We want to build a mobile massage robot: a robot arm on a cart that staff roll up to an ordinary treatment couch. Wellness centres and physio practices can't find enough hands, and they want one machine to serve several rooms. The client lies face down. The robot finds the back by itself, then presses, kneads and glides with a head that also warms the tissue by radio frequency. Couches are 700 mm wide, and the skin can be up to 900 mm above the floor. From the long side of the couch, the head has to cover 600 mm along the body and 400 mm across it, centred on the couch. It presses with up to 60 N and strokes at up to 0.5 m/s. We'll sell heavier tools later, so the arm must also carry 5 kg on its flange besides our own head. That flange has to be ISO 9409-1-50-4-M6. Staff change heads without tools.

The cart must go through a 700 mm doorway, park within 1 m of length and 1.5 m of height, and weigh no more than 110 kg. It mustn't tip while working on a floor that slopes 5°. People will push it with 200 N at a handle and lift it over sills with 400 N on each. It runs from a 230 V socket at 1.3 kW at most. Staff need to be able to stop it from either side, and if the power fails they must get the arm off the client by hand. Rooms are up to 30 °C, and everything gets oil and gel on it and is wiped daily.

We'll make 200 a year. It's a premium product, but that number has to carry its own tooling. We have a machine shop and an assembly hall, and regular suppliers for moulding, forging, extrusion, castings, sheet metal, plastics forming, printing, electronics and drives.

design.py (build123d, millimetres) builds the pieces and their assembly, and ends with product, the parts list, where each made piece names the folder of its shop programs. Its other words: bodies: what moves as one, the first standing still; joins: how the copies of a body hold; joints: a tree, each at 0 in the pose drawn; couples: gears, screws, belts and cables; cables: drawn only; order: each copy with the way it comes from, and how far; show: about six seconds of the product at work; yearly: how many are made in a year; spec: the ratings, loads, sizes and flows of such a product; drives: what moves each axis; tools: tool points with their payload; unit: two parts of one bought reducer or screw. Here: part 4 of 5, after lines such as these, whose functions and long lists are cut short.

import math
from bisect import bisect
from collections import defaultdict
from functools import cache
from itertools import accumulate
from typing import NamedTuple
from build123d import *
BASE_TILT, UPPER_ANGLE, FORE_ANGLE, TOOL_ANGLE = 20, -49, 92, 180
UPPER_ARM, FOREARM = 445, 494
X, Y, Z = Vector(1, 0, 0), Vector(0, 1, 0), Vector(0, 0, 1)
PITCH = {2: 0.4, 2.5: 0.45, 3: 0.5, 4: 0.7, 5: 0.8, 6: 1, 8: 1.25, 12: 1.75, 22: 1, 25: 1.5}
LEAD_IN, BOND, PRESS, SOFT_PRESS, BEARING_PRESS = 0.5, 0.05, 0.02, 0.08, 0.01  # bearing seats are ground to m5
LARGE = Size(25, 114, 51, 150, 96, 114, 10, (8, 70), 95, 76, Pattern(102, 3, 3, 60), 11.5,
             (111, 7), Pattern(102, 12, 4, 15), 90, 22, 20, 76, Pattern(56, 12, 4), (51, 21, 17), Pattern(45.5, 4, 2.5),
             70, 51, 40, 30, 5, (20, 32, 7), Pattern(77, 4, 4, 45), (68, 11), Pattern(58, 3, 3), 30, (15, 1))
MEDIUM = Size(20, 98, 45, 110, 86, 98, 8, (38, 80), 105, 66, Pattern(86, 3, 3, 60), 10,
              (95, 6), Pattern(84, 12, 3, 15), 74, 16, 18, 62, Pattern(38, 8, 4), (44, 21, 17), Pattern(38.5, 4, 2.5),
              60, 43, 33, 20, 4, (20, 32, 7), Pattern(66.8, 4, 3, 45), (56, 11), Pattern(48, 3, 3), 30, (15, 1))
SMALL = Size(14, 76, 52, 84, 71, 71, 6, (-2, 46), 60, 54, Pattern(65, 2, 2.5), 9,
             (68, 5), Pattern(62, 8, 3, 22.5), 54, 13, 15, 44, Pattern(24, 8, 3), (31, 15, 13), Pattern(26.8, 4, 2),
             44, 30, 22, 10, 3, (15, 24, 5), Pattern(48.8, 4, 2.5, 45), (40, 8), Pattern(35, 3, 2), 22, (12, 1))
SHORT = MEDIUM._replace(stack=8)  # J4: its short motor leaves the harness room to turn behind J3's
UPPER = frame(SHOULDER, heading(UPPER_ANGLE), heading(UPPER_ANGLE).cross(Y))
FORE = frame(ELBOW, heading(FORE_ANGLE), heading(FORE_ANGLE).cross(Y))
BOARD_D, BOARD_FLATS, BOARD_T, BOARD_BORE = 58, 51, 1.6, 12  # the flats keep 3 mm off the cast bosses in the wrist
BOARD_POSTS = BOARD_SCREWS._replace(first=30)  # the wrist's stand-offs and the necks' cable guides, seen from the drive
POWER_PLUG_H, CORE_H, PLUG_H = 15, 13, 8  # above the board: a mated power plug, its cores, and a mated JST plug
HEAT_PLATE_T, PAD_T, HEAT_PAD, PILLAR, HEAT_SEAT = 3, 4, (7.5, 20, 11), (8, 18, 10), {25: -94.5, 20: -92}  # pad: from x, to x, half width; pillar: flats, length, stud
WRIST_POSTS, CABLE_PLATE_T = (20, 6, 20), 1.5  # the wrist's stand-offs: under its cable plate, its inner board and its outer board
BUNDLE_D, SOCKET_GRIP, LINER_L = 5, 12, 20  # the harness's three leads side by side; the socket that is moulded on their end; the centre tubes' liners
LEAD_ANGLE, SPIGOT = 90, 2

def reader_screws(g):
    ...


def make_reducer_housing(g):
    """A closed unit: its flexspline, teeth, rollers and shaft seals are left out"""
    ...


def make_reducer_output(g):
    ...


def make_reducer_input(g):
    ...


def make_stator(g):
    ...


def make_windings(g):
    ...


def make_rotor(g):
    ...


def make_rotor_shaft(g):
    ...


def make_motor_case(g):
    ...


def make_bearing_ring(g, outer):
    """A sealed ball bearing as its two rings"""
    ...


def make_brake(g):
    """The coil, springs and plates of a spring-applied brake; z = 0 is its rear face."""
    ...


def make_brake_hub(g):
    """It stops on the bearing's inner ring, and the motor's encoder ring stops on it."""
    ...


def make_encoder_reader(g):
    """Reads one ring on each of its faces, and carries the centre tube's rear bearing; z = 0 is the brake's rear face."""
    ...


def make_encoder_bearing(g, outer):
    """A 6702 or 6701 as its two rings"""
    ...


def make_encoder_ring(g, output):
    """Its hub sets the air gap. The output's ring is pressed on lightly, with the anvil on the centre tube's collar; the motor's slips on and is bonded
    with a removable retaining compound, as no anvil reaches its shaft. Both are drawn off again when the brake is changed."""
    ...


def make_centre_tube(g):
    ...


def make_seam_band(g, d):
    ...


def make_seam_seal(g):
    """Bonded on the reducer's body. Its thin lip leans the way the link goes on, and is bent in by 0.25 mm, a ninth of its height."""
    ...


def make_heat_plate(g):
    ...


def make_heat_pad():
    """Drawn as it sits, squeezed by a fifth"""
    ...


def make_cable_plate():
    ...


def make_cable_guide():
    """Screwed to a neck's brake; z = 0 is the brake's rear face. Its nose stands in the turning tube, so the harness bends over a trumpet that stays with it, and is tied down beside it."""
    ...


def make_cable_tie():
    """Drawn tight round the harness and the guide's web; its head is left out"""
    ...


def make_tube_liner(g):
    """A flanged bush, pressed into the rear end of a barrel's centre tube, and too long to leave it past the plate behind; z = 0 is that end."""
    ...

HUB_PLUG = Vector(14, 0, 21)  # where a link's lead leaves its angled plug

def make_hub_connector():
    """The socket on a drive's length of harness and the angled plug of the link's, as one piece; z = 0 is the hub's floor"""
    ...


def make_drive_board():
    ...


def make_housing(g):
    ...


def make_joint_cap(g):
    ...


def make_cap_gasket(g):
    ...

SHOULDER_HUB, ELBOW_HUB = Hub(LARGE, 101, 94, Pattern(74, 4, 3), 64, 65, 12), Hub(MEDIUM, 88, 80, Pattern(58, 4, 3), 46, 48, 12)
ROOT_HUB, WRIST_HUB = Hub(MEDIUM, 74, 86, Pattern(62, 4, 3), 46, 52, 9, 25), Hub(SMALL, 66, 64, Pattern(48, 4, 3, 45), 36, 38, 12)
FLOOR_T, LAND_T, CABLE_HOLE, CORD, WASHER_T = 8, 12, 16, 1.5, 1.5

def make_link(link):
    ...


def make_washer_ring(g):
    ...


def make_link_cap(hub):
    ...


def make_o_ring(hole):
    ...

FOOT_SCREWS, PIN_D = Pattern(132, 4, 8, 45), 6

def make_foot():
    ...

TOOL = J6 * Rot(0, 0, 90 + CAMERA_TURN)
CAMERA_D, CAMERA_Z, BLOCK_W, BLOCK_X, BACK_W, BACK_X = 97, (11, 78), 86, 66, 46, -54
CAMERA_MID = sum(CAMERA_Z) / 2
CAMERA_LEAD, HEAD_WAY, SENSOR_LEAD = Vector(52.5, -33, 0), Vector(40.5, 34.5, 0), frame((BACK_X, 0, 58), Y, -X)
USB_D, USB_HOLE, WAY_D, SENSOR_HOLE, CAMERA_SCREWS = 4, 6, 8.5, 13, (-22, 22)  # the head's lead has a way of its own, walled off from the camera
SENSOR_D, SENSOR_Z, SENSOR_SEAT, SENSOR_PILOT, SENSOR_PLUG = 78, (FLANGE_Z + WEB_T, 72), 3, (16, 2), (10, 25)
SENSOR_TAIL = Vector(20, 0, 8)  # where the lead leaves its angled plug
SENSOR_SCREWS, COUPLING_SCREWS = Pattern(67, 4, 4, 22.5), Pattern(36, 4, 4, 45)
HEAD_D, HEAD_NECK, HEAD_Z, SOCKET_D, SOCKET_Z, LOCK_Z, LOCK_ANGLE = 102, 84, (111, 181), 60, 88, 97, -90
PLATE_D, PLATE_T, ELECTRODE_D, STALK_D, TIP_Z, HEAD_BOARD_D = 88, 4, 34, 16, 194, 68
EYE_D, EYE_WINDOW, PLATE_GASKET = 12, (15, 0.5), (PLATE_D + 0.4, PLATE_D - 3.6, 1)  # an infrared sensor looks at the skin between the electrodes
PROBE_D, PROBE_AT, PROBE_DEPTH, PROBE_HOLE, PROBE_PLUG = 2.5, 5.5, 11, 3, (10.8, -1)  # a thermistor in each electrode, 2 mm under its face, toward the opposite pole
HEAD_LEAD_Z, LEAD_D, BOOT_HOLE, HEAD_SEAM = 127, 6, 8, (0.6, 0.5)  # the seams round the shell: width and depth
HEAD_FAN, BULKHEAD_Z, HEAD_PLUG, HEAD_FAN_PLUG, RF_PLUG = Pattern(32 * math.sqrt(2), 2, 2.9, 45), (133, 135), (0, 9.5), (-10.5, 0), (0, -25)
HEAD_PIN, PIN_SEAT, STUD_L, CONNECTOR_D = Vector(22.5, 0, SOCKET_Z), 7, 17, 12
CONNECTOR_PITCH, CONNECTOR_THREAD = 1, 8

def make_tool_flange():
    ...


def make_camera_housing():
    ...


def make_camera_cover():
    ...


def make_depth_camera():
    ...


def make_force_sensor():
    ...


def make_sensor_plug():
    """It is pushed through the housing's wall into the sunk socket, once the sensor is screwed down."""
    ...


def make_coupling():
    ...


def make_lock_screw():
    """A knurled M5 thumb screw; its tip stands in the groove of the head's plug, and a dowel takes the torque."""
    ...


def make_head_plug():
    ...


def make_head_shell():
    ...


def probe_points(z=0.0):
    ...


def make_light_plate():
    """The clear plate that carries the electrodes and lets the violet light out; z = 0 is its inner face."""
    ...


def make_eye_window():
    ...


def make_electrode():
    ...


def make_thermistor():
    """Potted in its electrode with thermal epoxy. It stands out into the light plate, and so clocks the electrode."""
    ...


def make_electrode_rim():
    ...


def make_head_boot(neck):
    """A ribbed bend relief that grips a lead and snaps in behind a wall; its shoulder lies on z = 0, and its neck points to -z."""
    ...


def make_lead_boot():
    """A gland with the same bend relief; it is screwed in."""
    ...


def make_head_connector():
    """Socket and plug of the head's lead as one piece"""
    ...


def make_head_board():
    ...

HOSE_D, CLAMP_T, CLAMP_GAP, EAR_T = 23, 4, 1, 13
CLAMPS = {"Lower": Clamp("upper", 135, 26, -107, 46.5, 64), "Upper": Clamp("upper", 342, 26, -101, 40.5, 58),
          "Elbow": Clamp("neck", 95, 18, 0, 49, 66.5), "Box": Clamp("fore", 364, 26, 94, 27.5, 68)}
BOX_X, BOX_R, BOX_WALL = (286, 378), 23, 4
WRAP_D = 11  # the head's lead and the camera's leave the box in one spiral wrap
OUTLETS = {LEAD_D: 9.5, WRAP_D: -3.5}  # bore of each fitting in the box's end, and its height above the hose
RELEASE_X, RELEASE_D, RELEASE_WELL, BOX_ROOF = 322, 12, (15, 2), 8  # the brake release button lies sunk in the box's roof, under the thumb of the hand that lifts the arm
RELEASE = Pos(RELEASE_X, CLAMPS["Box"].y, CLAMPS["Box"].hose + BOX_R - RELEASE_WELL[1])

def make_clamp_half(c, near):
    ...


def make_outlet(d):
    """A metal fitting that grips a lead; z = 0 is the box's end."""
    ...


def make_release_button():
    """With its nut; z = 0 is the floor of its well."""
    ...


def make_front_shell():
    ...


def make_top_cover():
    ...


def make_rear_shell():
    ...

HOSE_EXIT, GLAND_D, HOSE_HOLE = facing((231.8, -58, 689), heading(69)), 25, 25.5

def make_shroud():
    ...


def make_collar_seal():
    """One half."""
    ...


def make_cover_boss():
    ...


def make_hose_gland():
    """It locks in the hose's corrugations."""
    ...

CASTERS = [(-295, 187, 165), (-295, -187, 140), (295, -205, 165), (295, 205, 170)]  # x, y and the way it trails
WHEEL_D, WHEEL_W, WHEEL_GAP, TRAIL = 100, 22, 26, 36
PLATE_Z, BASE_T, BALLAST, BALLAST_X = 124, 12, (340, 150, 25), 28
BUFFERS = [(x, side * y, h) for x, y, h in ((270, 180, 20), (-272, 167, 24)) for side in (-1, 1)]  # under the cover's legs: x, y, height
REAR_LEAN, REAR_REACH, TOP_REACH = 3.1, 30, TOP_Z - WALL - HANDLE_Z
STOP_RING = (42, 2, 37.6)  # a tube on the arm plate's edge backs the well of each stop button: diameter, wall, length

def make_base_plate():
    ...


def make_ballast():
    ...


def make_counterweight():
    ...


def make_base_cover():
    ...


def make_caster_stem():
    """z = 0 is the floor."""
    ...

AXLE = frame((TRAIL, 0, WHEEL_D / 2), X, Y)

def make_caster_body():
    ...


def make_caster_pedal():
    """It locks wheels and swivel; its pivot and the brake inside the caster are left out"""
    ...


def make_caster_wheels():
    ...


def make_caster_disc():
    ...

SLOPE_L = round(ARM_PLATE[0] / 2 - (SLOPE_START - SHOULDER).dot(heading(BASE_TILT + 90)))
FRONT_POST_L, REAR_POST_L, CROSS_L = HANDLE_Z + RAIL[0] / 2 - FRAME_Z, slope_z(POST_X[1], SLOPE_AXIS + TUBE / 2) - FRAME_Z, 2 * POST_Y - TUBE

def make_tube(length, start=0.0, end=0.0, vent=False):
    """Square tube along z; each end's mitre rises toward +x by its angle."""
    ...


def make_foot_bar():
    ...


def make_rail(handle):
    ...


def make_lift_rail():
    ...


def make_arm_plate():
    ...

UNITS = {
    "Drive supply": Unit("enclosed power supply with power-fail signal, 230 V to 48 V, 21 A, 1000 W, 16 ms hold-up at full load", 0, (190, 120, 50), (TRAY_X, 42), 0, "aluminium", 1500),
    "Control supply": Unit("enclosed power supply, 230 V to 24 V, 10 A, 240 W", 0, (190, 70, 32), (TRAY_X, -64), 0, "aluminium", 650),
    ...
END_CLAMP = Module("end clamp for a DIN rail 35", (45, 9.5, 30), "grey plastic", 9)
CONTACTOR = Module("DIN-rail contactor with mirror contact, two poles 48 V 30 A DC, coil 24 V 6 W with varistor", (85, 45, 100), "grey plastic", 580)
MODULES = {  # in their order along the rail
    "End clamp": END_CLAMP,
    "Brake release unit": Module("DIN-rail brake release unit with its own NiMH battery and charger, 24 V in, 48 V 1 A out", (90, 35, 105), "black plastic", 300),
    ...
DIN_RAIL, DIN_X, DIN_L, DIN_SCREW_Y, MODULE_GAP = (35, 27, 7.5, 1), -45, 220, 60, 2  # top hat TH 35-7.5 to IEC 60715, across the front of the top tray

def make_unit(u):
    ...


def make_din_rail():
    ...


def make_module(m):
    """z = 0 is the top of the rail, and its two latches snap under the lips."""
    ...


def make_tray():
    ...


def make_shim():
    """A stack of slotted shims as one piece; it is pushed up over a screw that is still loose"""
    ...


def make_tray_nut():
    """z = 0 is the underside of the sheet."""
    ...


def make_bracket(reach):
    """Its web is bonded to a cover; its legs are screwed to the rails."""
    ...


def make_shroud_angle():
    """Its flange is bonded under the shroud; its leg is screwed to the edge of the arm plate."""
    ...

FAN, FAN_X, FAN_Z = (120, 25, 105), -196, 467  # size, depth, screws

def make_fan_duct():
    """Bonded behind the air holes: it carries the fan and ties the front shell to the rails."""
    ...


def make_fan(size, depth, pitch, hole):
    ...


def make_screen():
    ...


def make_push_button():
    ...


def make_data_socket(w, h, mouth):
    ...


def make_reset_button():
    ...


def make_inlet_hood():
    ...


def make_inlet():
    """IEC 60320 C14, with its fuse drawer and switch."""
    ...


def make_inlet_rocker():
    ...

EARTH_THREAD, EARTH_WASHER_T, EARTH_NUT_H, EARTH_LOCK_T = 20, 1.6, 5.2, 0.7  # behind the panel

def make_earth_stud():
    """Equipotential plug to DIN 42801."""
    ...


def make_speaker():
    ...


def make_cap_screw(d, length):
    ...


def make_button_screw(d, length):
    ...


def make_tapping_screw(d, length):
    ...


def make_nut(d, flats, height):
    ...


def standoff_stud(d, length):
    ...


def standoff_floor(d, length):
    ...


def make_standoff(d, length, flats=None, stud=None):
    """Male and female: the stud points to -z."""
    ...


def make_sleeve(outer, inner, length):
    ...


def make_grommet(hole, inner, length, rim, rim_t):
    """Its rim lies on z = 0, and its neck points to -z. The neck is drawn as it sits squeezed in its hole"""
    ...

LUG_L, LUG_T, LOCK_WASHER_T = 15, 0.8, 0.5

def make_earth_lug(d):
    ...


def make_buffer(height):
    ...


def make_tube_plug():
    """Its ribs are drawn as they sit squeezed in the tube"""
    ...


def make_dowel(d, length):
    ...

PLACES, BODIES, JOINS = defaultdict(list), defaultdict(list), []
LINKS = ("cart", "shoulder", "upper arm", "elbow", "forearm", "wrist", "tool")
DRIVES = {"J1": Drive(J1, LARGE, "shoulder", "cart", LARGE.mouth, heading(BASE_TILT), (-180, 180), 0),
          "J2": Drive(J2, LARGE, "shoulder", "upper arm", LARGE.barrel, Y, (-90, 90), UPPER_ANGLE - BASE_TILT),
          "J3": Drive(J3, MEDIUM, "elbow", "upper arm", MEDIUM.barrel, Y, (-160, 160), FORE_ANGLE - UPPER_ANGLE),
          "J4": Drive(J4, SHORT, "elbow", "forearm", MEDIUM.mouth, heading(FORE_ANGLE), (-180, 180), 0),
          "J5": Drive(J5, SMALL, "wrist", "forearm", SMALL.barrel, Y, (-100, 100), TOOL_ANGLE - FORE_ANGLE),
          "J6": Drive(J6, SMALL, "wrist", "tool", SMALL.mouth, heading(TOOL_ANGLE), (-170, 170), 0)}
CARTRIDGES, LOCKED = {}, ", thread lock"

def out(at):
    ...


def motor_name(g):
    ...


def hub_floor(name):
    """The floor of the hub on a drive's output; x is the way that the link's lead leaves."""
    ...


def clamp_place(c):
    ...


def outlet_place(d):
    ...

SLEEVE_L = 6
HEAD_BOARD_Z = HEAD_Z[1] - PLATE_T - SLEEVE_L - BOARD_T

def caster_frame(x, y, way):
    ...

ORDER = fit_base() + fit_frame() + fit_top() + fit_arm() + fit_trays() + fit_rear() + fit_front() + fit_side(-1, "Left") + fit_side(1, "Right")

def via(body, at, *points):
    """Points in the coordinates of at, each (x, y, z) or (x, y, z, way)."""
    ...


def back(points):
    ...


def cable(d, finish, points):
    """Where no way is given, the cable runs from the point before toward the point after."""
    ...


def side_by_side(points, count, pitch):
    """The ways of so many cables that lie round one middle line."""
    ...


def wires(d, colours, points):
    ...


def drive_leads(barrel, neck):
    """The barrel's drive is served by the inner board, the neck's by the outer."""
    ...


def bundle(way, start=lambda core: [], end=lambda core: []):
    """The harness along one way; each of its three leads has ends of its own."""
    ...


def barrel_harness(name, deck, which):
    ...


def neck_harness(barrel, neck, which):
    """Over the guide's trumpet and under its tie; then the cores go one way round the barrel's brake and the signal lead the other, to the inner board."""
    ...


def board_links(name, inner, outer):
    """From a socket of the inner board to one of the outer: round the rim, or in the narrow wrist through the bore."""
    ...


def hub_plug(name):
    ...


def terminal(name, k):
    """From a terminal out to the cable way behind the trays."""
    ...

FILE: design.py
def arm_cables():
    supply = terminal("Arm controller", -1) + via("cart", Location(), (168, 14, 520, Z), (150, 20, 612)) + via("cart", hub_floor("J1"), (HUB_PLUG.X + 11, 0, HUB_PLUG.Z + 11, -Z))
    upper = via("upper arm", UPPER, (60, -105, 0, X), (UPPER_ARM / 2, -106, 10, X), (UPPER_ARM - 60, -97, 0, X))
    fore = via("forearm", FORE, (195, 54, 0), (255, 84, 0), (380, 94, 6, X))
    cables = bundle(supply + back(hub_plug("J1"))) + neck_harness("J2", "J1", "in") + board_links("J2", "out", "in") + barrel_harness("J2", 1, "out")
    cables += bundle(hub_plug("J2") + upper + back(hub_plug("J3"))) + barrel_harness("J3", 1, "in") + board_links("J3", "in", "out") + neck_harness("J3", "J4", "out")
    cables += bundle(hub_plug("J4") + fore + back(hub_plug("J5"))) + barrel_harness("J5", 0, "in") + board_links("J5", "out", "in")
    return cables + drive_leads("J2", "J1") + drive_leads("J3", "J4") + drive_leads("J5", "J6")


def in_clamp(name):
    c = CLAMPS[name]
    at, body, _ = clamp_place(c)
    ends = (BOX_X[0] - 2, BOX_X[0] + 20) if name == "Box" else (c.x - c.width / 2, c.x + c.width / 2)
    return via(body, at, *[(x, c.y, c.hose, X) for x in ends])


def outer_cables():
    world = Location()
    hose = via("cart", HOSE_EXIT, (0, 0, 0, Z), (0, 0, 14, Z)) + via("cart", world, (300, -90, 686), (352, -145, 605), (284, -223, 545), (196, -247, 578), (146, -238, 632), (104, -192, 746))
    hose += via("upper arm", world, (96, -155, 845)) + in_clamp("Lower") + in_clamp("Upper") + via("upper arm", world, (-180, -119, 1108), (-249, -81, 1152))
    hose += via("elbow", world, (-254, -41, 1216), (-170, 6, 1257)) + in_clamp("Elbow") + via("forearm", world, (57, 70, 1285)) + in_clamp("Box")
    outlet = lambda d: via("forearm", outlet_place(d), (0, 0, -12, Z), (0, 0, 18, Z))
    # Each lead hangs in a loop, which the wrist takes up as it bends and turns: the sensor's has 520 mm and needs 490 at most, the wrapped pair 590 and 410
    sensor = outlet(LEAD_D) + via("forearm", world, (324, 112, 1230), (360, 156, 1200)) + via("wrist", world, (382, 202, 1128), (366, 218, 1052), (370, 160, 1020), (414, 80, 1022))
    sensor += via("tool", TOOL * SENSOR_LEAD, (*SENSOR_TAIL + X * 6, -X), (*SENSOR_TAIL, -X))
    wrap = outlet(WRAP_D) + via("forearm", world, (316, 68, 1226))
    wrap += via("wrist", world, (321, 28, 1168), (306, 46, 1106), (310, 112, 1064), (322, 158, 1012), (345, 118, 982), (342, 90, 1035), (334, 80, 1085))
    pair = side_by_side(wrap, 2, WRAP_D - LEAD_D - 0.5)
    treatment = pair[0] + via("tool", TOOL * Pos(HEAD_WAY), (0, 0, -12, Z), (0, 0, CAMERA_Z[0], Z), (0, 0, CAMERA_Z[1] - CONNECTOR_THREAD - 4, Z))
    camera = pair[1] + via("tool", TOOL * Pos(CAMERA_LEAD), (-2, 84, -26), (2, 22, -10), (0, 0, CAMERA_Z[0] - 3, Z), (0, 0, CAMERA_MID - 20, Z))
    head = via("tool", TOOL * Pos(HEAD_WAY), (0, 0, CAMERA_Z[1] + 14, Z)) + via("tool", TOOL, (52, 38, 116), (76, 20, 126), (61, 0, HEAD_LEAD_Z, -X), (34, 0, HEAD_LEAD_Z, -X))
    in_head = side_by_side(via("tool", TOOL, (34, 0, HEAD_LEAD_Z, -X), (26, 0, BULKHEAD_Z[1], Z), (26, 0, 143, Z)), 3, 2)
    ends = [via("tool", TOOL, (13, 6, 150), (*HEAD_PLUG, HEAD_BOARD_Z - PLUG_H, Z))] + [via("tool", TOOL, (15, -21 + u, 147), (RF_PLUG[0] + u, RF_PLUG[1], HEAD_BOARD_Z - 16, Z)) for u in (-3.96, 3.96)]
    fan = via("tool", TOOL, (-17, 8, BULKHEAD_Z[1] + 10, Z), (*HEAD_FAN_PLUG, HEAD_BOARD_Z - PLUG_H, Z))
    inside = side_by_side(via("cart", world, (200, -45, 600), (212, -55, 640)) + via("cart", HOSE_EXIT, (0, 0, -10, Z)) + hose[1:], 4, LEAD_D)
    starts = (terminal("Computer", 2), terminal("Head generator", 3) + via("cart", world, (180, -45, 520, Z)), terminal("Computer", -2.5))
    release = via("forearm", FORE * RELEASE, (0, 0, -BOX_ROOF - 4, Z))
    leads = [cable(d, "#c8c8cc rubber", start + line + end) for d, start, line, end in zip((LEAD_D, LEAD_D, USB_D), starts, inside, (sensor, treatment, camera))]
    leads += wires(1.6, ("yellow", "yellow"), terminal("Brake release unit", 0) + inside[3] + release)
    leads += [cable(LEAD_D, "#c8c8cc rubber", head)] + [cable(2, f"{colour} rubber", line + end) for colour, line, end in zip(("grey", "white", "white"), in_head, ends)]
    for p in probe_points(HEAD_Z[1] - PLATE_T + 1):  # round the board's rim, to one plug
        rim, z = Vector(p.X / 2, math.copysign(HEAD_BOARD_D / 2 + 1.5, p.Y)), HEAD_BOARD_Z + BOARD_T
        way = via("tool", TOOL, (*p, -Z), (p.X * 0.8, p.Y * 1.25, z + 2.6), (rim.X, rim.Y, z - 1, -Z), (rim.X + 3, rim.Y * 0.7, z - 9), (PROBE_PLUG[0] + p.X / 6, p.Y / 2.5, z - 14))
        leads.append(cable(1.1, "white rubber", way + via("tool", TOOL, (PROBE_PLUG[0], PROBE_PLUG[1] + p.Y / 10 + p.X / 14, HEAD_BOARD_Z - 6, Z))))
    return [cable(HOSE_D, "#d9d9dc rubber", hose), cable(WRAP_D, "#d0d0d4 rubber", wrap), *leads, *wires(1.1, ("red", "black"), fan)]


# Pieces
WHITE, PURPLE, ALUMINIUM, STEEL, BAR, CASTING = "#f4f3f5", "#957bd0", "aluminium 6061-T6", "mild steel S235", "steel C45", "aluminium A356"


def made(names, material, finish, **more):
    return {name: {"folder": "".join(c if c.isalnum() else "_" for c in name.lower()), "material": material, "finish": finish, **more} for name in names}


def bought(name, material, finish, grams, threads=()):
    return {"bought": name, "material": material, "finish": finish, "grams": grams, **({"threads": list(threads)} if threads else {})}


def thread(d, start, z, male=False, pitch=None):
    return {"male": male, "d": d, "pitch": pitch or PITCH[d], "from": list(Vector(start)), "to": [start[0] if isinstance(start, tuple) else start.X, Vector(start).Y, z]}


def threads(pattern, z0, z1):
    return [thread(pattern.screw, p, z1) for p in pattern.points(z0)]


# N m at the joint, lasting and peak: the lesser of the reducer's limit and 100 x 0.72 of the motor's torque; N m of the motor; grams of reducer, stator and rotor
RATINGS = {LARGE: (140, 204, 1.95, 1440, 390, 155), MEDIUM: (64, 107, 1, 830, 210, 88), SHORT: (28, 80, 0.4, 830, 100, 35), SMALL: (14, 36, 0.2, 380, 60, 22)}
BRAKES = {68: (2.5, 220), 56: (1.5, 140), 40: (0.3, 55)}  # by diameter: N m and grams
RATIO, SPEED = 100, 180

def drive_pieces(g):
    n, m, (torque, gear_grams, stator_grams, rotor_grams) = g.gear, motor_name(g), RATINGS[g][2:]
    holds, brake_grams = BRAKES[g.brake[0]]
    reducer = f"hollow strain wave reducer with cross roller output bearing, high-torque series, size {n}, {RATIO}:1"
    motor = f"frameless servo motor {g.stator} x {g.stack}, 48 V, {torque} N m, 3000 rpm"
    brake = f"spring-applied brake {g.brake[0]}, 48 V 5 W, {holds} N m"
    encoder = f"dual absolute magnetic ring encoder {g.encoder} with its own ball bearing, 19 bit, with a batteryless turn counter, 3.3 V"
    bearing = {"bought": f"BEARING {6802 if g is SMALL else 6804}"}
    return {f"Reducer housing {n}": bought(reducer, "steel", "steel", 0.6 * gear_grams, threads(g.case_screws, SPIGOT - g.depth, SPIGOT - g.depth + 10)),
            f"Reducer output {n}": bought(reducer, "steel", "steel", 0.34 * gear_grams, threads(g.output_screws, g.reach, g.reach - 9.5)),
            f"Reducer input {n}": bought(reducer, "steel", "steel", 0.06 * gear_grams, threads(g.hub_screws, -g.depth, 5.2 - g.depth)),
            f"Stator {m}": bought(motor, "steel", "blackened steel", 0.75 * stator_grams), f"Windings {m}": bought(motor, "copper", "copper", 0.25 * stator_grams),
            f"Rotor {m}": bought(motor, "steel", "nickel", rotor_grams),
            f"Bearing {g.bearing[0]} outer ring": bearing, f"Bearing {g.bearing[0]} inner ring": bearing,
            f"Brake {g.brake[0]}": bought(brake, "steel", "blackened steel", brake_grams, threads(reader_screws(g), 0, 6) + ([] if g is SMALL else threads(BOARD_POSTS, 0, 7))),
            f"Brake hub {g.brake[0]}": bought(brake, "steel", "steel", 9 if g is SMALL else 17),
            f"Encoder reader {g.encoder}": bought(encoder, "FR4", "green plastic", 5), f"Motor encoder ring {g.encoder}": bought(encoder, "steel", "blackened steel", 3.5),
            f"Output encoder ring {g.encoder}": bought(encoder, "steel", "blackened steel", 5),
            **{f"Encoder bearing {g.tube[0]} {race} ring": bought(encoder, "steel", "steel", 1.7) for race in ("outer", "inner")},
            f"Lead sleeve {g.lead[1]:g}": bought(f"insulating sleeve {g.lead[1]:g} x {g.lead[1] - 1:g} x 6", "silicone", "white rubber", 0.1),
            f"Seam seal {n}": bought(f"lip sealing ring {g.body} x {g.body + 4} x 2.4, NBR", "rubber NBR", "black rubber", 2),
            **made([f"Rotor shaft {m}"], BAR, "steel"), **made([f"Motor case {m}"], ALUMINIUM, "aluminium"), **made([f"Centre tube {m}"], "stainless steel 304", "steel")}


def standard_pieces():
    """Screws, nuts, stand-offs, dowels and O-rings, by their names."""
    families = {"Screw": ("ISO4762", None), "Black screw": ("ISO4762", "blackened steel"), "Button screw": ("ISO7380", None), "White screw": ("ISO7380", f"{WHITE} paint"),
                "Tapping screw": ("TAPPING", None), "Nut": ("ISO4032", None), "Washer": ("ISO7089", None), "Dowel": ("ISO2338", None), "O-ring": ("ORING", None)}
    pieces = {}
    for name in PLACES:
        kind, _, size = name.removesuffix(LOCKED).rpartition(" ")
        if kind in families:
            family, finish = families[kind]
            pieces[name] = {"bought": f"{family} {size}" + f"x{CORD}" * (kind == "O-ring"), **({"finish": finish} if finish else {})}
        elif kind == "Stand-off":
            d, length = map(int, size[1:].split("x"))
            pieces[name] = {"bought": f"hexagon stand-off {size}, male and female, stud {standoff_stud(d, length)} long", "material": "steel", "finish": "zinc steel",
                            "threads": [thread(d, (0, 0, 0), -standoff_stud(d, length), True), thread(d, (0, 0, length), standoff_floor(d, length))]}
    return pieces


def all_pieces():
    caster, inlet = "twin-wheel caster 100 with a brake on wheels and swivel, stem M12 with thread lock, 100 kg", "IEC C14 inlet 250 V 10 A with filter, two T8 A fuses and two-pole switch"
    neck, fine = [thread(22, (0, 0, 0), -12, True)], [thread(CONNECTOR_D, (0, 0, 0), -CONNECTOR_THREAD, True, CONNECTOR_PITCH)]
    return {
        **made(["Base plate", "Arm plate", "Counterweight", "Stop ring", "Foot bar", "Front post", "Rear post", "Sloping tube", "Cross tube", "Rail", "Handle rail", "Lift rail"], STEEL, "dark grey paint"), **made(["Ballast"], STEEL, "light grey paint"),
        **made(["Tray", "Top bracket", "Rear bracket", "Shroud angle"], "galvanised steel DX51D", "zinc steel"),
        **made(["Base cover", "Front shell", "Top cover", "Rear shell", "Left side panel", "Right side panel", "Cover boss"], "ABS V0", f"{WHITE} plastic"), **made(["Shroud"], "ABS V0", "black plastic"),
        **made(["Shoulder housing", "Elbow housing", "Wrist housing", "Upper arm", "Forearm"], CASTING, f"{WHITE} paint"), **made(["Handle"], CASTING, f"{PURPLE} paint"),
        **made(["Shoulder cap", "Elbow cap", "Wrist cap", "Shoulder hub cap", "Elbow hub cap", "Forearm root cap", "Wrist hub cap"], "PA12", f"{PURPLE} paint"),
        **made(["Head shell"] + [f"{name} clamp {half}" for name in CLAMPS for half in ("front", "back")], "PA12", f"{WHITE} paint"), **made(["Fan duct"], "PETG", "light grey plastic"),
        **made(["Heat plate 25", "Heat plate 20", "Cable plate"], ALUMINIUM, "aluminium"), **made(["Cable guide"], "PA12", "white plastic"),
        **made(["Shoulder gasket", "Elbow gasket", "Wrist gasket", "Plate gasket"], "silicone", "light grey rubber"), **made(["Collar seal"], "rubber EPDM", "black rubber"),
        **made(["Washer ring 25", "Washer ring 20"], BAR, "blackened steel"), **made(["Light plate"], "PET", "clear"),
        **made(["Camera housing"], ALUMINIUM, "aluminium", threads=[thread(CONNECTOR_D, HEAD_WAY + Z * z, z + way * (CONNECTOR_THREAD + 2), pitch=CONNECTOR_PITCH) for z, way in zip(CAMERA_Z, (1, -1))]),
        **made(["Foot", "Camera cover", "Coupling", "Head plug", "Handle spacer", "Lift spacer"], ALUMINIUM, "aluminium"), **made([f"Seam band {d}" for d in (114, 98, 76, 71)], ALUMINIUM, "chrome"),
        **made(["Tool flange"], "stainless steel 303", "steel"), **made(["Electrode"], "stainless steel 316", "chrome", threads=[thread(4, (0, 0, -STUD_L), -2, True)]),
        **made(["Drive board", "Head board"], "FR4", "green plastic"),
        **drive_pieces(LARGE), **drive_pieces(MEDIUM), **drive_pieces(SHORT), **drive_pieces(SMALL), **standard_pieces(),
        **{name: bought(u.bought, "aluminium", u.finish, u.grams) for name, u in UNITS.items()},
        **{name: bought(m.bought, "PA6", m.finish, m.grams) for name, m in MODULES.items() if name in PLACES},
        "DIN rail": bought(f"DIN rail TH 35-7.5, cut to {DIN_L}", "steel", "zinc steel", 75), "Shim": bought("slotted shims 16 x 16 for M4, 0.5 and 1 thick, stacked to suit", "stainless steel 304", "steel", 3),
        "Plate pillar": bought(f"aluminium hexagon stand-off M4x{PILLAR[1]}, {PILLAR[0]} across flats, male and female, thread lock", "aluminium", "aluminium", 3, [thread(4, (0, 0, 0), -PILLAR[2], True), thread(4, (0, 0, PILLAR[1]), standoff_floor(4, PILLAR[1]))]),
        "Gap pad": bought("thermal pad 22 x 12.5 x 5, soft, insulating, 6 W/mK", "silicone", "#7f9bb5 rubber", 4), "Board spacer": bought(f"spacer sleeve 6 x 3.2 x {PAD_T}", "brass", "nickel", 0.7),
        **{f"Harness grommet {t}": bought(f"slit strain-relief grommet {BOARD_BORE} x {BUNDLE_D}, for a plate of {t}", "rubber EPDM", "black rubber", 0.5) for t in (HEAT_PLATE_T, CABLE_PLATE_T)},
        "Cable tie": bought("cable tie 2.5 x 100", "PA6", "black plastic", 0.2),
        **{f"Tube liner {g.tube[0]}": bought(f"flanged PTFE liner for a bore of {g.tube[0] - 2 * g.tube[1]}", "PTFE", "white plastic", 0.6) for g in (LARGE, SMALL)},
        "Hub connector": bought("keyed push-pull connector 12, 2 contacts of 63 V 16 A and 4 of 2 A: moulded socket with its angled plug", "PA6", "black plastic", 9),
        "Thermistor": bought("NTC thermistor probe 10k, 2.4 x 13, sleeve and lead insulated for 4 kV", "glass", "black plastic", 0.3),
        "Caster stem": bought(caster, "steel", "#606165 plastic", 150, [thread(12, (0, 0, PLATE_Z), PLATE_Z + 15, True)]), "Caster body": bought(caster, "PA6", "#b9babd plastic", 170),
        "Caster pedal": bought(caster, "PA6", "#55565a plastic", 20), "Caster wheels": bought(caster, "TPU", "#47484c rubber", 220), "Caster disc": bought(caster, "PA6", "#c4c4c7 plastic", 15),
        "Mains inlet": bought(inlet, "PA6", "black plastic", 90), "Mains rocker": bought(inlet, "PA6", "light grey plastic", 2),
        "Touch screen": bought("touch screen 8 inch, 12 V 6 W", "ABS", "#333336 plastic", 390),
        "Stop button": bought("emergency stop button 22, two break contacts, 24 V", "PA6", "#3a1416 plastic", 35, neck),
        "Power button": bought("push button 22 with lit ring, 24 V", "stainless steel 304", "steel", 25, neck),
        "USB socket": bought("USB panel socket 22", "PA6", "black plastic", 14, neck), "Network socket": bought("RJ45 panel socket 22", "PA6", "black plastic", 14, neck),
        "Release button": bought("flush momentary push button 12 with its nut, two make contacts in series, 24 V", "stainless steel 304", "steel", 6),
        "Reset button": bought("momentary push button 22, 24 V", "PA6", "black plastic", 16, neck), "Inlet hood": bought("insulating hood for an IEC inlet", "TPE", "black rubber", 10),
        "Panel nut M22": bought("panel nut M22 x 1", "brass", "nickel", 5, [thread(22, (0, 0, 0), 3)]),
        "Earth stud": bought(f"equipotential plug DIN 42801, M6 x {EARTH_THREAD}", "brass", "nickel", 15, [thread(6, (0, 0, 0), -EARTH_THREAD, True)]),
        "Speaker": bought("loudspeaker 66, 8 ohm 3 W", "steel", "black plastic", 70), "Cabinet fan": bought("fan 120 x 25, 24 V 3 W", "PBT", "black plastic", 130),
        "Head fan": bought("fan 40 x 10, 24 V 1 W", "PBT", "black plastic", 14), "Depth camera": bought("stereo depth camera module, USB 5 V 2 W", "aluminium", "black plastic", 45),
        "Force sensor": bought("six-axis force and torque sensor 78, 300 N, 12 V 2 W", "aluminium", "aluminium", 270, threads(COUPLING_SCREWS, SENSOR_Z[1], SENSOR_Z[1] - 9)),
        "Lock screw": bought("knurled thumb screw M5 x 15", "stainless steel 303", "steel", 4, [thread(5, (0, 0, 1), -14, True)]),
        **{f"Earth lug M{d}": bought(f"ring cable lug M{d} for an earth wire, 2.5 mm2", "copper", "nickel", 1) for d in (4, 6)},
        **{f"Buffer {height}": bought(f"self-adhesive rubber buffer 22 x {height}", "rubber EPDM", "black rubber", 7) for _, _, height in BUFFERS},
        "Tray nut": bought("self-clinching nut M4", "steel", "zinc steel", 1, [thread(4, (0, 0, -2.5), 1.8)]), "Spring washer M4": bought("conical spring washer DIN 6796 4", "steel", "zinc steel", 0.4),
        "Sensor plug": bought("angled snap-in plug M8, 6 pole, 30 V", "PA6", "#8d8f94 plastic", 5),
        "Infrared window": bought("silicon window for infrared 15 x 0.5", "glass", "dark grey plastic", 0.2),
        "Head connector": bought("circular push-pull connector, 2 contacts of 500 V 5 A and 7 of 30 V: socket M12 x 1 with its plug", "PA6", "nickel", 9, fine),
        "Lead boot": bought("cable gland M12 x 1 with ribbed bend relief, for a lead of 6", "PA6", "#8d8f94 plastic", 4, fine),
        "Head boot": bought("ribbed snap-in bend relief 8 x 6, for a wall of 3", "TPE", "#8d8f94 rubber", 1.5),
        **{f"Lead fitting {d}": bought(f"strain relief bush for a lead of {d}", "brass", "nickel", d) for d in OUTLETS},
        "Hose gland": bought("gland M25 x 1.5 for corrugated hose 23", "PA6", "black plastic", 9, [thread(GLAND_D, (0, 0, 0), -10, True)]),
        "Gland nut": bought("lock nut M25 x 1.5", "brass", "nickel", 8, [thread(GLAND_D, (0, 0, 0), 4)]),
        "Earth lock washer": bought("serrated lock washer DIN 6798 A 4.3", "steel", "zinc steel", 0.2), "Stud lock washer": bought("serrated lock washer DIN 6798 A 6.4", "steel", "zinc steel", 0.4),
        "Tube plug": bought("ribbed plug for square tube 30 x 2", "LDPE", "black plastic", 4),
        "Handle sign": bought("self-adhesive printed sign 110 x 30 x 0.5: do not push sideways while the casters are locked", "PET", "yellow plastic", 2),
        "Hub grommet": bought(f"slit cable grommet {CABLE_HOLE} x {SOCKET_GRIP - 0.3:g}", "rubber EPDM", "black rubber", 1),
        "Sensor grommet": bought("cable grommet 13 x 9.7", "rubber EPDM", "light grey rubber", 1), "USB grommet": bought("slit cable grommet 6 x 4", "rubber EPDM", "light grey rubber", 0.3),
        "Spacer sleeve": bought("spacer sleeve 8 x 4.3 x 6", "brass", "nickel", 2), "Electrode rim": bought("silicone edge ring 34 x 37 x 4.5", "silicone", "black rubber", 1),
        "Left seam strip": bought("rubber seam strip 3 x 3, cut to 800", "rubber EPDM", "black rubber", 9), "Right seam strip": bought("rubber seam strip 3 x 3, cut to 800", "rubber EPDM", "black rubber", 9)}


def all_joints():
    joints = []
    for k, (name, d) in enumerate(DRIVES.items()):
        hinge = {"type": "hinge", "at": list(d.at.position), "axis": list(d.axis)}
        joints += [{"name": name, "on": LINKS[k], "moves": LINKS[k + 1], "range": [end - d.drawn for end in d.range], **hinge}, {"name": f"{name} rotor", "on": d.fixed, "moves": f"{name} rotor", **hinge}]
    for k, caster in enumerate(CASTERS, 1):
        axle = caster_frame(*caster) * AXLE
        joints += [{"name": f"swivel {k}", "type": "hinge", "on": "cart", "moves": f"caster {k}", "at": [*caster[:2], WHEEL_D], "axis": list(Z), "holds_by": [f"Caster stem-{k}", f"Caster body-{k}"]},
                   {"name": f"wheels {k}", "type": "hinge", "on": f"caster {k}", "moves": f"wheels {k}", "at": list(axle.position), "axis": list(out(axle)), "holds_by": [f"Caster body-{k}", f"Caster wheels-{k}"]}]
    return joints


def pose(swing, upper, fore, roll, turn, lean=0):
    j2 = upper - UPPER_ANGLE
    j3 = fore - FORE_ANGLE - j2
    return {"J1": swing, "J2": j2, "J3": j3, "J4": roll, "J5": lean - j2 - j3, "J6": turn}


if __name__ == "__main__":
    assembly = Compound(children=[
        PLACES["Base plate"][0] * make_base_plate(),  # Base plate-1
        PLACES["Ballast"][0] * make_ballast(),  # Ballast-1
        *[place * piece for piece in [make_cap_screw(8, 25)] for place in PLACES["Screw M8x25, thread lock"]],  # Screw M8x25, thread lock
        *[place * piece for piece in [make_caster_stem()] for place in PLACES["Caster stem"]],  # Caster stem
        *[place * piece for piece in [make_caster_body()] for place in PLACES["Caster body"]],  # Caster body
        *[place * piece for piece in [make_caster_pedal()] for place in PLACES["Caster pedal"]],  # Caster pedal
        *[place * piece for piece in [make_caster_wheels()] for place in PLACES["Caster wheels"]],  # Caster wheels
        *[place * piece for piece in [make_caster_disc()] for place in PLACES["Caster disc"]],  # Caster disc
        *[place * piece for piece in [make_standoff(4, 25)] for place in PLACES["Stand-off M4x25"]],  # Stand-off M4x25
        *[place * piece for piece in [make_buffer(20)] for place in PLACES["Buffer 20"]],  # Buffer 20
        *[place * piece for piece in [make_buffer(24)] for place in PLACES["Buffer 24"]],  # Buffer 24
        PLACES["Base cover"][0] * make_base_cover(),  # Base cover-1
        *[place * piece for piece in [make_button_screw(4, 10)] for place in PLACES["Button screw M4x10"]],  # Button screw M4x10
        *[place * piece for piece in [make_foot_bar()] for place in PLACES["Foot bar"]],  # Foot bar
        *[place * piece for piece in [make_tube(FRONT_POST_L)] for place in PLACES["Front post"]],  # Front post
        *[place * piece for piece in [make_tube(REAR_POST_L, 0, -BASE_TILT, True)] for place in PLACES["Rear post"]],  # Rear post
        *[place * piece for piece in [make_tube(SLOPE_L, -BASE_TILT)] for place in PLACES["Sloping tube"]],  # Sloping tube
        *[place * piece for piece in [make_rail(False)] for place in PLACES["Rail"]],  # Rail
        *[place * piece for piece in [make_rail(True)] for place in PLACES["Handle rail"]],  # Handle rail
        *[place * piece for piece in [make_lift_rail()] for place in PLACES["Lift rail"]],  # Lift rail
        *[place * piece for piece in [make_tube(CROSS_L, vent=True)] for place in PLACES["Cross tube"]],  # Cross tube
        PLACES["Arm plate"][0] * make_arm_plate(),  # Arm plate-1
        *[place * piece for piece in [make_sleeve(STOP_RING[0], STOP_RING[0] - 2 * STOP_RING[1], STOP_RING[2])] for place in PLACES["Stop ring"]],  # Stop ring
        PLACES["Counterweight"][0] * make_counterweight(),  # Counterweight-1
        *[place * piece for piece in [make_tube_plug()] for place in PLACES["Tube plug"]],  # Tube plug
        *[place * piece for piece in [make_sleeve(8, 4.3, LOCK_WASHER_T)] for place in PLACES["Earth lock washer"]],  # Earth lock washer
        *[place * piece for piece in [make_earth_lug(4)] for place in PLACES["Earth lug M4"]],  # Earth lug M4
        *[place * piece for piece in [make_cap_screw(4, 8)] for place in PLACES["Screw M4x8"]],  # Screw M4x8
        *[place * piece for piece in [make_cap_screw(8, 20)] for place in PLACES["Screw M8x20, thread lock"]],  # Screw M8x20, thread lock
        PLACES["Dowel 6x20"][0] * make_dowel(PIN_D, 20),  # Dowel 6x20-1
        PLACES["Foot"][0] * make_foot(),  # Foot-1
        PLACES["Top cover"][0] * make_top_cover(),  # Top cover-1
        PLACES["Shroud"][0] * make_shroud(),  # Shroud-1
        *[place * piece for piece in [make_shroud_angle()] for place in PLACES["Shroud angle"]],  # Shroud angle
        PLACES["Hose gland"][0] * make_hose_gland(),  # Hose gland-1
        PLACES["Gland nut"][0] * make_nut(GLAND_D, 29, 4),  # Gland nut-1
        *[place * piece for piece in [make_cover_boss()] for place in PLACES["Cover boss"]],  # Cover boss
        *[place * piece for piece in [make_tapping_screw(3.5, 13)] for place in PLACES["Tapping screw 3.5x13"]],  # Tapping screw 3.5x13
        *[place * piece for piece in [make_bracket(TOP_REACH)] for place in PLACES["Top bracket"]],  # Top bracket
        PLACES["Shoulder housing"][0] * make_housing(LARGE),  # Shoulder housing-1
        *[place * piece for piece in [make_reducer_housing(LARGE)] for place in PLACES["Reducer housing 25"]],  # Reducer housing 25
        *[place * piece for piece in [make_reducer_output(LARGE)] for place in PLACES["Reducer output 25"]],  # Reducer output 25
        *[place * piece for piece in [make_reducer_input(LARGE)] for place in PLACES["Reducer input 25"]],  # Reducer input 25
        *[place * piece for piece in [make_dowel(*LARGE.pin)] for place in PLACES["Dowel 6x12"]],  # Dowel 6x12
        *[place * piece for piece in [make_rotor_shaft(LARGE)] for place in PLACES["Rotor shaft 25"]],  # Rotor shaft 25
        *[place * piece for piece in [make_motor_case(LARGE)] for place in PLACES["Motor case 25"]],  # Motor case 25
        *[place * piece for piece in [make_centre_tube(LARGE)] for place in PLACES["Centre tube 25"]],  # Centre tube 25
        *[place * piece for piece in [make_rotor(LARGE)] for place in PLACES["Rotor 25"]],  # Rotor 25
        *[place * piece for piece in [make_stator(LARGE)] for place in PLACES["Stator 25"]],  # Stator 25
        *[place * piece for piece in [make_bearing_ring(LARGE, True)] for place in PLACES["Bearing 20 outer ring"]],  # Bearing 20 outer ring
        *[place * piece for piece in [make_bearing_ring(LARGE, False)] for place in PLACES["Bearing 20 inner ring"]],  # Bearing 20 inner ring
        *[place * piece for piece in [make_brake(LARGE)] for place in PLACES["Brake 68"]],  # Brake 68
        *[place * piece for piece in [make_brake_hub(LARGE)] for place in PLACES["Brake hub 68"]],  # Brake hub 68
        *[place * piece for piece in [make_sleeve(LARGE.lead[1], LARGE.lead[1] - 1, 6)] for place in PLACES["Lead sleeve 6"]],  # Lead sleeve 6
        *[place * piece for piece in [make_cap_screw(2.5, 8)] for place in PLACES["Screw M2.5x8, thread lock"]],  # Screw M2.5x8, thread lock
        *[place * piece for piece in [make_windings(LARGE)] for place in PLACES["Windings 25"]],  # Windings 25
        *[place * piece for piece in [make_cap_screw(4, 60)] for place in PLACES["Screw M4x60, thread lock"]],  # Screw M4x60, thread lock
        *[place * piece for piece in [make_cap_screw(3, 16)] for place in PLACES["Screw M3x16, thread lock"]],  # Screw M3x16, thread lock
        *[place * piece for piece in [make_encoder_ring(LARGE, False)] for place in PLACES["Motor encoder ring 30"]],  # Motor encoder ring 30
        *[place * piece for piece in [make_encoder_reader(LARGE)] for place in PLACES["Encoder reader 30"]],  # Encoder reader 30
        *[place * piece for piece in [make_encoder_bearing(LARGE, True)] for place in PLACES["Encoder bearing 15 outer ring"]],  # Encoder bearing 15 outer ring
        *[place * piece for piece in [make_encoder_bearing(LARGE, False)] for place in PLACES["Encoder bearing 15 inner ring"]],  # Encoder bearing 15 inner ring
        *[place * piece for piece in [make_encoder_ring(LARGE, True)] for place in PLACES["Output encoder ring 30"]],  # Output encoder ring 30
        *[place * piece for piece in [make_cap_screw(4, 16)] for place in PLACES["Screw M4x16, thread lock"]],  # Screw M4x16, thread lock
        *[place * piece for piece in [make_seam_band(LARGE, 114)] for place in PLACES["Seam band 114"]],  # Seam band 114
        *[place * piece for piece in [make_seam_seal(LARGE)] for place in PLACES["Seam seal 25"]],  # Seam seal 25
        PLACES["Cable plate"][0] * make_cable_plate(),  # Cable plate-1
        *[place * piece for piece in [make_cable_guide()] for place in PLACES["Cable guide"]],  # Cable guide
        *[place * piece for piece in [make_cable_tie()] for place in PLACES["Cable tie"]],  # Cable tie
        *[place * piece for piece in [make_tube_liner(LARGE)] for place in PLACES["Tube liner 15"]],  # Tube liner 15
        PLACES["Tube liner 12"][0] * make_tube_liner(SMALL),  # Tube liner 12-1
        *[place * piece for piece in [make_heat_plate(LARGE)] for place in PLACES["Heat plate 25"]],  # Heat plate 25
        *[place * piece for piece in [make_heat_plate(MEDIUM)] for place in PLACES["Heat plate 20"]],  # Heat plate 20
        *[place * piece for piece in [make_standoff(4, PILLAR[1], PILLAR[0], PILLAR[2])] for place in PLACES["Plate pillar"]],  # Plate pillar
        *[place * piece for piece in [make_cap_screw(4, 10)] for place in PLACES["Screw M4x10, thread lock"]],  # Screw M4x10, thread lock
        *[place * piece for piece in [make_grommet(BOARD_BORE, BUNDLE_D, HEAT_PLATE_T, 14, 1)] for place in PLACES["Harness grommet 3"]],  # Harness grommet 3
        PLACES["Harness grommet 1.5"][0] * make_grommet(BOARD_BORE, BUNDLE_D, CABLE_PLATE_T, 14, 1),  # Harness grommet 1.5-1
        *[place * piece for piece in [make_heat_pad()] for place in PLACES["Gap pad"]],  # Gap pad
        *[place * piece for piece in [make_sleeve(6, 3.2, PAD_T)] for place in PLACES["Board spacer"]],  # Board spacer
        *[place * piece for piece in [make_cap_screw(3, 10)] for place in PLACES["Screw M3x10, thread lock"]],  # Screw M3x10, thread lock
        *[place * piece for piece in [make_standoff(3, WRIST_POSTS[0])] for place in PLACES["Stand-off M3x20"]],  # Stand-off M3x20
        *[place * piece for piece in [make_drive_board()] for place in PLACES["Drive board"]],  # Drive board
        *[place * piece for piece in [make_cap_screw(3, 6)] for place in PLACES["Screw M3x6, thread lock"]],  # Screw M3x6, thread lock
        PLACES["Shoulder gasket"][0] * make_cap_gasket(LARGE),  # Shoulder gasket-1
        PLACES["Shoulder cap"][0] * make_joint_cap(LARGE),  # Shoulder cap-1
        *[place * piece for piece in [make_cap_screw(3, 14)] for place in PLACES["Black screw M3x14"]],  # Black screw M3x14
        *[place * piece for piece in [make_grommet(CABLE_HOLE + SOFT_PRESS, SOCKET_GRIP - 0.3, FLOOR_T, 18, 1)] for place in PLACES["Hub grommet"]],  # Hub grommet
        *[place * piece for piece in [make_hub_connector()] for place in PLACES["Hub connector"]],  # Hub connector
        PLACES["Upper arm"][0] * make_link("upper"),  # Upper arm-1
        *[place * piece for piece in [make_collar_seal()] for place in PLACES["Collar seal"]],  # Collar seal
        PLACES["Washer ring 25"][0] * make_washer_ring(LARGE),  # Washer ring 25-1
        *[place * piece for piece in [make_washer_ring(MEDIUM)] for place in PLACES["Washer ring 20"]],  # Washer ring 20
        PLACES["O-ring 65"][0] * make_o_ring(65),  # O-ring 65-1
        PLACES["Shoulder hub cap"][0] * make_link_cap(SHOULDER_HUB),  # Shoulder hub cap-1
        *[place * piece for piece in [make_cap_screw(3, 10)] for place in PLACES["Black screw M3x10"]],  # Black screw M3x10
        PLACES["Lower clamp front"][0] * make_clamp_half(CLAMPS["Lower"], True),  # Lower clamp front-1
        PLACES["Lower clamp back"][0] * make_clamp_half(CLAMPS["Lower"], False),  # Lower clamp back-1
        *[place * piece for piece in [make_tapping_screw(2.9, 16)] for place in PLACES["Tapping screw 2.9x16"]],  # Tapping screw 2.9x16
        PLACES["Upper clamp front"][0] * make_clamp_half(CLAMPS["Upper"], True),  # Upper clamp front-1
        PLACES["Upper clamp back"][0] * make_clamp_half(CLAMPS["Upper"], False),  # Upper clamp back-1
        PLACES["Elbow housing"][0] * make_housing(MEDIUM),  # Elbow housing-1
        *[place * piece for piece in [make_reducer_housing(MEDIUM)] for place in PLACES["Reducer housing 20"]],  # Reducer housing 20
        *[place * piece for piece in [make_reducer_output(MEDIUM)] for place in PLACES["Reducer output 20"]],  # Reducer output 20
        *[place * piece for piece in [make_reducer_input(MEDIUM)] for place in PLACES["Reducer input 20"]],  # Reducer input 20
        PLACES["Rotor shaft 20"][0] * make_rotor_shaft(MEDIUM),  # Rotor shaft 20-1
        PLACES["Motor case 20"][0] * make_motor_case(MEDIUM),  # Motor case 20-1
        PLACES["Centre tube 20"][0] * make_centre_tube(MEDIUM),  # Centre tube 20-1
        PLACES["Rotor 20"][0] * make_rotor(MEDIUM),  # Rotor 20-1
        PLACES["Stator 20"][0] * make_stator(MEDIUM),  # Stator 20-1
        PLACES["Windings 20"][0] * make_windings(MEDIUM),  # Windings 20-1
        *[place * piece for piece in [make_brake(MEDIUM)] for place in PLACES["Brake 56"]],  # Brake 56
        *[place * piece for piece in [make_brake_hub(MEDIUM)] for place in PLACES["Brake hub 56"]],  # Brake hub 56
        *[place * piece for piece in [make_cap_screw(3, 50)] for place in PLACES["Screw M3x50, thread lock"]],  # Screw M3x50, thread lock
        *[place * piece for piece in [make_cap_screw(3, 12)] for place in PLACES["Screw M3x12, thread lock"]],  # Screw M3x12, thread lock
        *[place * piece for piece in [make_seam_band(MEDIUM, 98)] for place in PLACES["Seam band 98"]],  # Seam band 98
        *[place * piece for piece in [make_seam_seal(MEDIUM)] for place in PLACES["Seam seal 20"]],  # Seam seal 20
        PLACES["Rotor shaft 20 short"][0] * make_rotor_shaft(SHORT),  # Rotor shaft 20 short-1
        PLACES["Motor case 20 short"][0] * make_motor_case(SHORT),  # Motor case 20 short-1
        PLACES["Centre tube 20 short"][0] * make_centre_tube(SHORT),  # Centre tube 20 short-1
        PLACES["Rotor 20 short"][0] * make_rotor(SHORT),  # Rotor 20 short-1
        PLACES["Stator 20 short"][0] * make_stator(SHORT),  # Stator 20 short-1
        PLACES["Windings 20 short"][0] * make_windings(SHORT),  # Windings 20 short-1
        *[place * piece for piece in [make_cap_screw(3, 35)] for place in PLACES["Screw M3x35, thread lock"]],  # Screw M3x35, thread lock
        PLACES["Elbow gasket"][0] * make_cap_gasket(MEDIUM),  # Elbow gasket-1
        PLACES["Elbow cap"][0] * make_joint_cap(MEDIUM),  # Elbow cap-1
        PLACES["Elbow clamp front"][0] * make_clamp_half(CLAMPS["Elbow"], True),  # Elbow clamp front-1
        PLACES["Elbow clamp back"][0] * make_clamp_half(CLAMPS["Elbow"], False),  # Elbow clamp back-1
        PLACES["O-ring 48"][0] * make_o_ring(48),  # O-ring 48-1
        PLACES["Elbow hub cap"][0] * make_link_cap(ELBOW_HUB),  # Elbow hub cap-1
        PLACES["Forearm"][0] * make_link("fore"),  # Forearm-1
        PLACES["O-ring 52"][0] * make_o_ring(52),  # O-ring 52-1
        PLACES["Forearm root cap"][0] * make_link_cap(ROOT_HUB),  # Forearm root cap-1
        PLACES["Box clamp front"][0] * make_clamp_half(CLAMPS["Box"], True),  # Box clamp front-1
        PLACES["Box clamp back"][0] * make_clamp_half(CLAMPS["Box"], False),  # Box clamp back-1
        PLACES["Lead fitting 6"][0] * make_outlet(LEAD_D),  # Lead fitting 6-1
        PLACES["Lead fitting 11"][0] * make_outlet(WRAP_D),  # Lead fitting 11-1
        PLACES["Wrist housing"][0] * make_housing(SMALL),  # Wrist housing-1
        *[place * piece for piece in [make_reducer_housing(SMALL)] for place in PLACES["Reducer housing 14"]],  # Reducer housing 14
        *[place * piece for piece in [make_reducer_output(SMALL)] for place in PLACES["Reducer output 14"]],  # Reducer output 14
        *[place * piece for piece in [make_reducer_input(SMALL)] for place in PLACES["Reducer input 14"]],  # Reducer input 14
        *[place * piece for piece in [make_dowel(*SMALL.pin)] for place in PLACES["Dowel 4x10"]],  # Dowel 4x10
        *[place * piece for piece in [make_rotor_shaft(SMALL)] for place in PLACES["Rotor shaft 14"]],  # Rotor shaft 14
        *[place * piece for piece in [make_motor_case(SMALL)] for place in PLACES["Motor case 14"]],  # Motor case 14

        *[place * piece for piece in [make_centre_tube(SMALL)] for place in PLACES["Centre tube 14"]],  # Centre tube 14
        *[place * piece for piece in [make_rotor(SMALL)] for place in PLACES["Rotor 14"]],  # Rotor 14
        *[place * piece for piece in [make_stator(SMALL)] for place in PLACES["Stator 14"]],  # Stator 14
        *[place * piece for piece in [make_bearing_ring(SMALL, True)] for place in PLACES["Bearing 15 outer ring"]],  # Bearing 15 outer ring
        *[place * piece for piece in [make_bearing_ring(SMALL, False)] for place in PLACES["Bearing 15 inner ring"]],  # Bearing 15 inner ring
        *[place * piece for piece in [make_brake(SMALL)] for place in PLACES["Brake 40"]],  # Brake 40
        *[place * piece for piece in [make_brake_hub(SMALL)] for place in PLACES["Brake hub 40"]],  # Brake hub 40
        *[place * piece for piece in [make_cap_screw(2, 6)] for place in PLACES["Screw M2x6, thread lock"]],  # Screw M2x6, thread lock
        *[place * piece for piece in [make_windings(SMALL)] for place in PLACES["Windings 14"]],  # Windings 14
        *[place * piece for piece in [make_sleeve(SMALL.lead[1], SMALL.lead[1] - 1, 6)] for place in PLACES["Lead sleeve 4.5"]],  # Lead sleeve 4.5
        *[place * piece for piece in [make_cap_screw(2.5, 30)] for place in PLACES["Screw M2.5x30, thread lock"]],  # Screw M2.5x30, thread lock
        *[place * piece for piece in [make_cap_screw(2, 12)] for place in PLACES["Screw M2x12, thread lock"]],  # Screw M2x12, thread lock
        *[place * piece for piece in [make_encoder_ring(SMALL, False)] for place in PLACES["Motor encoder ring 22"]],  # Motor encoder ring 22
        *[place * piece for piece in [make_encoder_reader(SMALL)] for place in PLACES["Encoder reader 22"]],  # Encoder reader 22
        *[place * piece for piece in [make_encoder_bearing(SMALL, True)] for place in PLACES["Encoder bearing 12 outer ring"]],  # Encoder bearing 12 outer ring
        *[place * piece for piece in [make_encoder_bearing(SMALL, False)] for place in PLACES["Encoder bearing 12 inner ring"]],  # Encoder bearing 12 inner ring
        *[place * piece for piece in [make_encoder_ring(SMALL, True)] for place in PLACES["Output encoder ring 22"]],  # Output encoder ring 22
        PLACES["Seam band 76"][0] * make_seam_band(SMALL, 76),  # Seam band 76-1
        *[place * piece for piece in [make_seam_seal(SMALL)] for place in PLACES["Seam seal 14"]],  # Seam seal 14
        PLACES["Seam band 71"][0] * make_seam_band(SMALL, 71),  # Seam band 71-1
        *[place * piece for piece in [make_standoff(3, WRIST_POSTS[1])] for place in PLACES["Stand-off M3x6"]],  # Stand-off M3x6
        PLACES["Wrist gasket"][0] * make_cap_gasket(SMALL),  # Wrist gasket-1
        PLACES["Wrist cap"][0] * make_joint_cap(SMALL),  # Wrist cap-1
        *[place * piece for piece in [make_cap_screw(2.5, 14)] for place in PLACES["Black screw M2.5x14"]],  # Black screw M2.5x14
        PLACES["O-ring 38"][0] * make_o_ring(38),  # O-ring 38-1
        PLACES["Wrist hub cap"][0] * make_link_cap(WRIST_HUB),  # Wrist hub cap-1
        PLACES["Tool flange"][0] * make_tool_flange(),  # Tool flange-1
        *[place * piece for piece in [make_dowel(PIN_D, 16)] for place in PLACES["Dowel 6x16"]],  # Dowel 6x16
        PLACES["Camera housing"][0] * make_camera_housing(),  # Camera housing-1
        *[place * piece for piece in [make_cap_screw(6, 16)] for place in PLACES["Screw M6x16, thread lock"]],  # Screw M6x16, thread lock
        PLACES["Lead boot"][0] * make_lead_boot(),  # Lead boot-1
        PLACES["USB grommet"][0] * make_grommet(USB_HOLE, USB_D, 8, 9, 3),  # USB grommet-1
        PLACES["Sensor grommet"][0] * make_grommet(SENSOR_HOLE, SENSOR_PLUG[0] - 0.3, 8, 16, 3),  # Sensor grommet-1
        PLACES["Sensor plug"][0] * make_sensor_plug(),  # Sensor plug-1
        PLACES["Head connector"][0] * make_head_connector(),  # Head connector-1
        PLACES["Force sensor"][0] * make_force_sensor(),  # Force sensor-1
        *[place * piece for piece in [make_cap_screw(4, 25)] for place in PLACES["Screw M4x25, thread lock"]],  # Screw M4x25, thread lock
        PLACES["Coupling"][0] * make_coupling(),  # Coupling-1
        PLACES["Depth camera"][0] * make_depth_camera(),  # Depth camera-1
        *[place * piece for piece in [make_cap_screw(3, 8)] for place in PLACES["Screw M3x8, thread lock"]],  # Screw M3x8, thread lock
        PLACES["Camera cover"][0] * make_camera_cover(),  # Camera cover-1
        *[place * piece for piece in [make_button_screw(3, 10)] for place in PLACES["Button screw M3x10"]],  # Button screw M3x10
        *[place * piece for piece in [make_electrode()] for place in PLACES["Electrode"]],  # Electrode
        *[place * piece for piece in [make_electrode_rim()] for place in PLACES["Electrode rim"]],  # Electrode rim
        *[place * piece for piece in [make_thermistor()] for place in PLACES["Thermistor"]],  # Thermistor
        PLACES["Light plate"][0] * make_light_plate(),  # Light plate-1
        PLACES["Infrared window"][0] * make_eye_window(),  # Infrared window-1
        PLACES["Plate gasket"][0] * make_sleeve(*PLATE_GASKET),  # Plate gasket-1
        *[place * piece for piece in [make_sleeve(8, 4.3, SLEEVE_L)] for place in PLACES["Spacer sleeve"]],  # Spacer sleeve
        PLACES["Head board"][0] * make_head_board(),  # Head board-1
        *[place * piece for piece in [make_sleeve(9, 4.3, 1)] for place in PLACES["Spring washer M4"]],  # Spring washer M4
        *[place * piece for piece in [make_nut(4, 7, 3.2)] for place in PLACES["Nut M4"]],  # Nut M4
        PLACES["Head plug"][0] * make_head_plug(),  # Head plug-1
        PLACES["Head shell"][0] * make_head_shell(),  # Head shell-1
        PLACES["Head boot"][0] * make_head_boot(3.4),  # Head boot-1
        PLACES["Head fan"][0] * make_fan(40, 10, 32, 3.4),  # Head fan-1
        *[place * piece for piece in [make_tapping_screw(2.9, 13)] for place in PLACES["Tapping screw 2.9x13"]],  # Tapping screw 2.9x13
        PLACES["Lock screw"][0] * make_lock_screw(),  # Lock screw-1
        *[place * piece for piece in [make_tray()] for place in PLACES["Tray"]],  # Tray
        *[place * piece for piece in [make_tray_nut()] for place in PLACES["Tray nut"]],  # Tray nut
        PLACES["Drive supply"][0] * make_unit(UNITS["Drive supply"]),  # Drive supply-1
        PLACES["Control supply"][0] * make_unit(UNITS["Control supply"]),  # Control supply-1
        PLACES["Arm controller"][0] * make_unit(UNITS["Arm controller"]),  # Arm controller-1
        PLACES["Head generator"][0] * make_unit(UNITS["Head generator"]),  # Head generator-1
        PLACES["Computer"][0] * make_unit(UNITS["Computer"]),  # Computer-1
        PLACES["DIN rail"][0] * make_din_rail(),  # DIN rail-1
        *[place * piece for piece in [make_module(END_CLAMP)] for place in PLACES["End clamp"]],  # End clamp
        PLACES["Fuse block"][0] * make_module(MODULES["Fuse block"]),  # Fuse block-1
        PLACES["Safety relay"][0] * make_module(MODULES["Safety relay"]),  # Safety relay-1
        *[place * piece for piece in [make_module(CONTACTOR)] for place in PLACES["Contactor"]],  # Contactor
        PLACES["Brake release unit"][0] * make_module(MODULES["Brake release unit"]),  # Brake release unit-1
        *[place * piece for piece in [make_shim()] for place in PLACES["Shim"]],  # Shim
        *[place * piece for piece in [make_button_screw(4, 12)] for place in PLACES["Button screw M4x12"]],  # Button screw M4x12
        PLACES["Braking shunt"][0] * make_unit(UNITS["Braking shunt"]),  # Braking shunt-1
        PLACES["Rear shell"][0] * make_rear_shell(),  # Rear shell-1
        *[place * piece for piece in [make_bracket(REAR_REACH)] for place in PLACES["Rear bracket"]],  # Rear bracket
        PLACES["Speaker"][0] * make_speaker(),  # Speaker-1
        PLACES["Mains inlet"][0] * make_inlet(),  # Mains inlet-1
        PLACES["Mains rocker"][0] * make_inlet_rocker(),  # Mains rocker-1
        *[place * piece for piece in [make_nut(3, 5.5, 2.4)] for place in PLACES["Nut M3"]],  # Nut M3
        PLACES["Network socket"][0] * make_data_socket(26, 31, (12, 14)),  # Network socket-1
        PLACES["Release button"][0] * make_release_button(),  # Release button-1
        PLACES["Reset button"][0] * make_reset_button(),  # Reset button-1
        PLACES["Inlet hood"][0] * make_inlet_hood(),  # Inlet hood-1
        *[place * piece for piece in [make_nut(22, 25, 3)] for place in PLACES["Panel nut M22"]],  # Panel nut M22
        PLACES["Earth stud"][0] * make_earth_stud(),  # Earth stud-1
        PLACES["Washer M6"][0] * make_sleeve(12, 6.4, EARTH_WASHER_T),  # Washer M6-1
        PLACES["Earth lug M6"][0] * make_earth_lug(6),  # Earth lug M6-1
        PLACES["Stud lock washer"][0] * make_sleeve(11, 6.4, EARTH_LOCK_T),  # Stud lock washer-1
        *[place * piece for piece in [make_nut(6, 10, EARTH_NUT_H)] for place in PLACES["Nut M6"]],  # Nut M6
        PLACES["Front shell"][0] * make_front_shell(),  # Front shell-1
        PLACES["Fan duct"][0] * make_fan_duct(),  # Fan duct-1
        PLACES["Cabinet fan"][0] * make_fan(*FAN, 4.3),  # Cabinet fan-1
        *[place * piece for piece in [make_tapping_screw(3.5, 32)] for place in PLACES["Tapping screw 3.5x32"]],  # Tapping screw 3.5x32
        PLACES["Touch screen"][0] * make_screen(),  # Touch screen-1
        PLACES["USB socket"][0] * make_data_socket(32, 34, (13, 6)),  # USB socket-1
        PLACES["Power button"][0] * make_push_button(),  # Power button-1
        *[place * piece for piece in [make_standoff(4, 15)] for place in PLACES["Stand-off M4x15"]],  # Stand-off M4x15
        *[place * piece for piece in [make_standoff(4, 35)] for place in PLACES["Stand-off M4x35"]],  # Stand-off M4x35
        *[place * piece for piece in [make_standoff(4, 13)] for place in PLACES["Stand-off M4x13"]],  # Stand-off M4x13
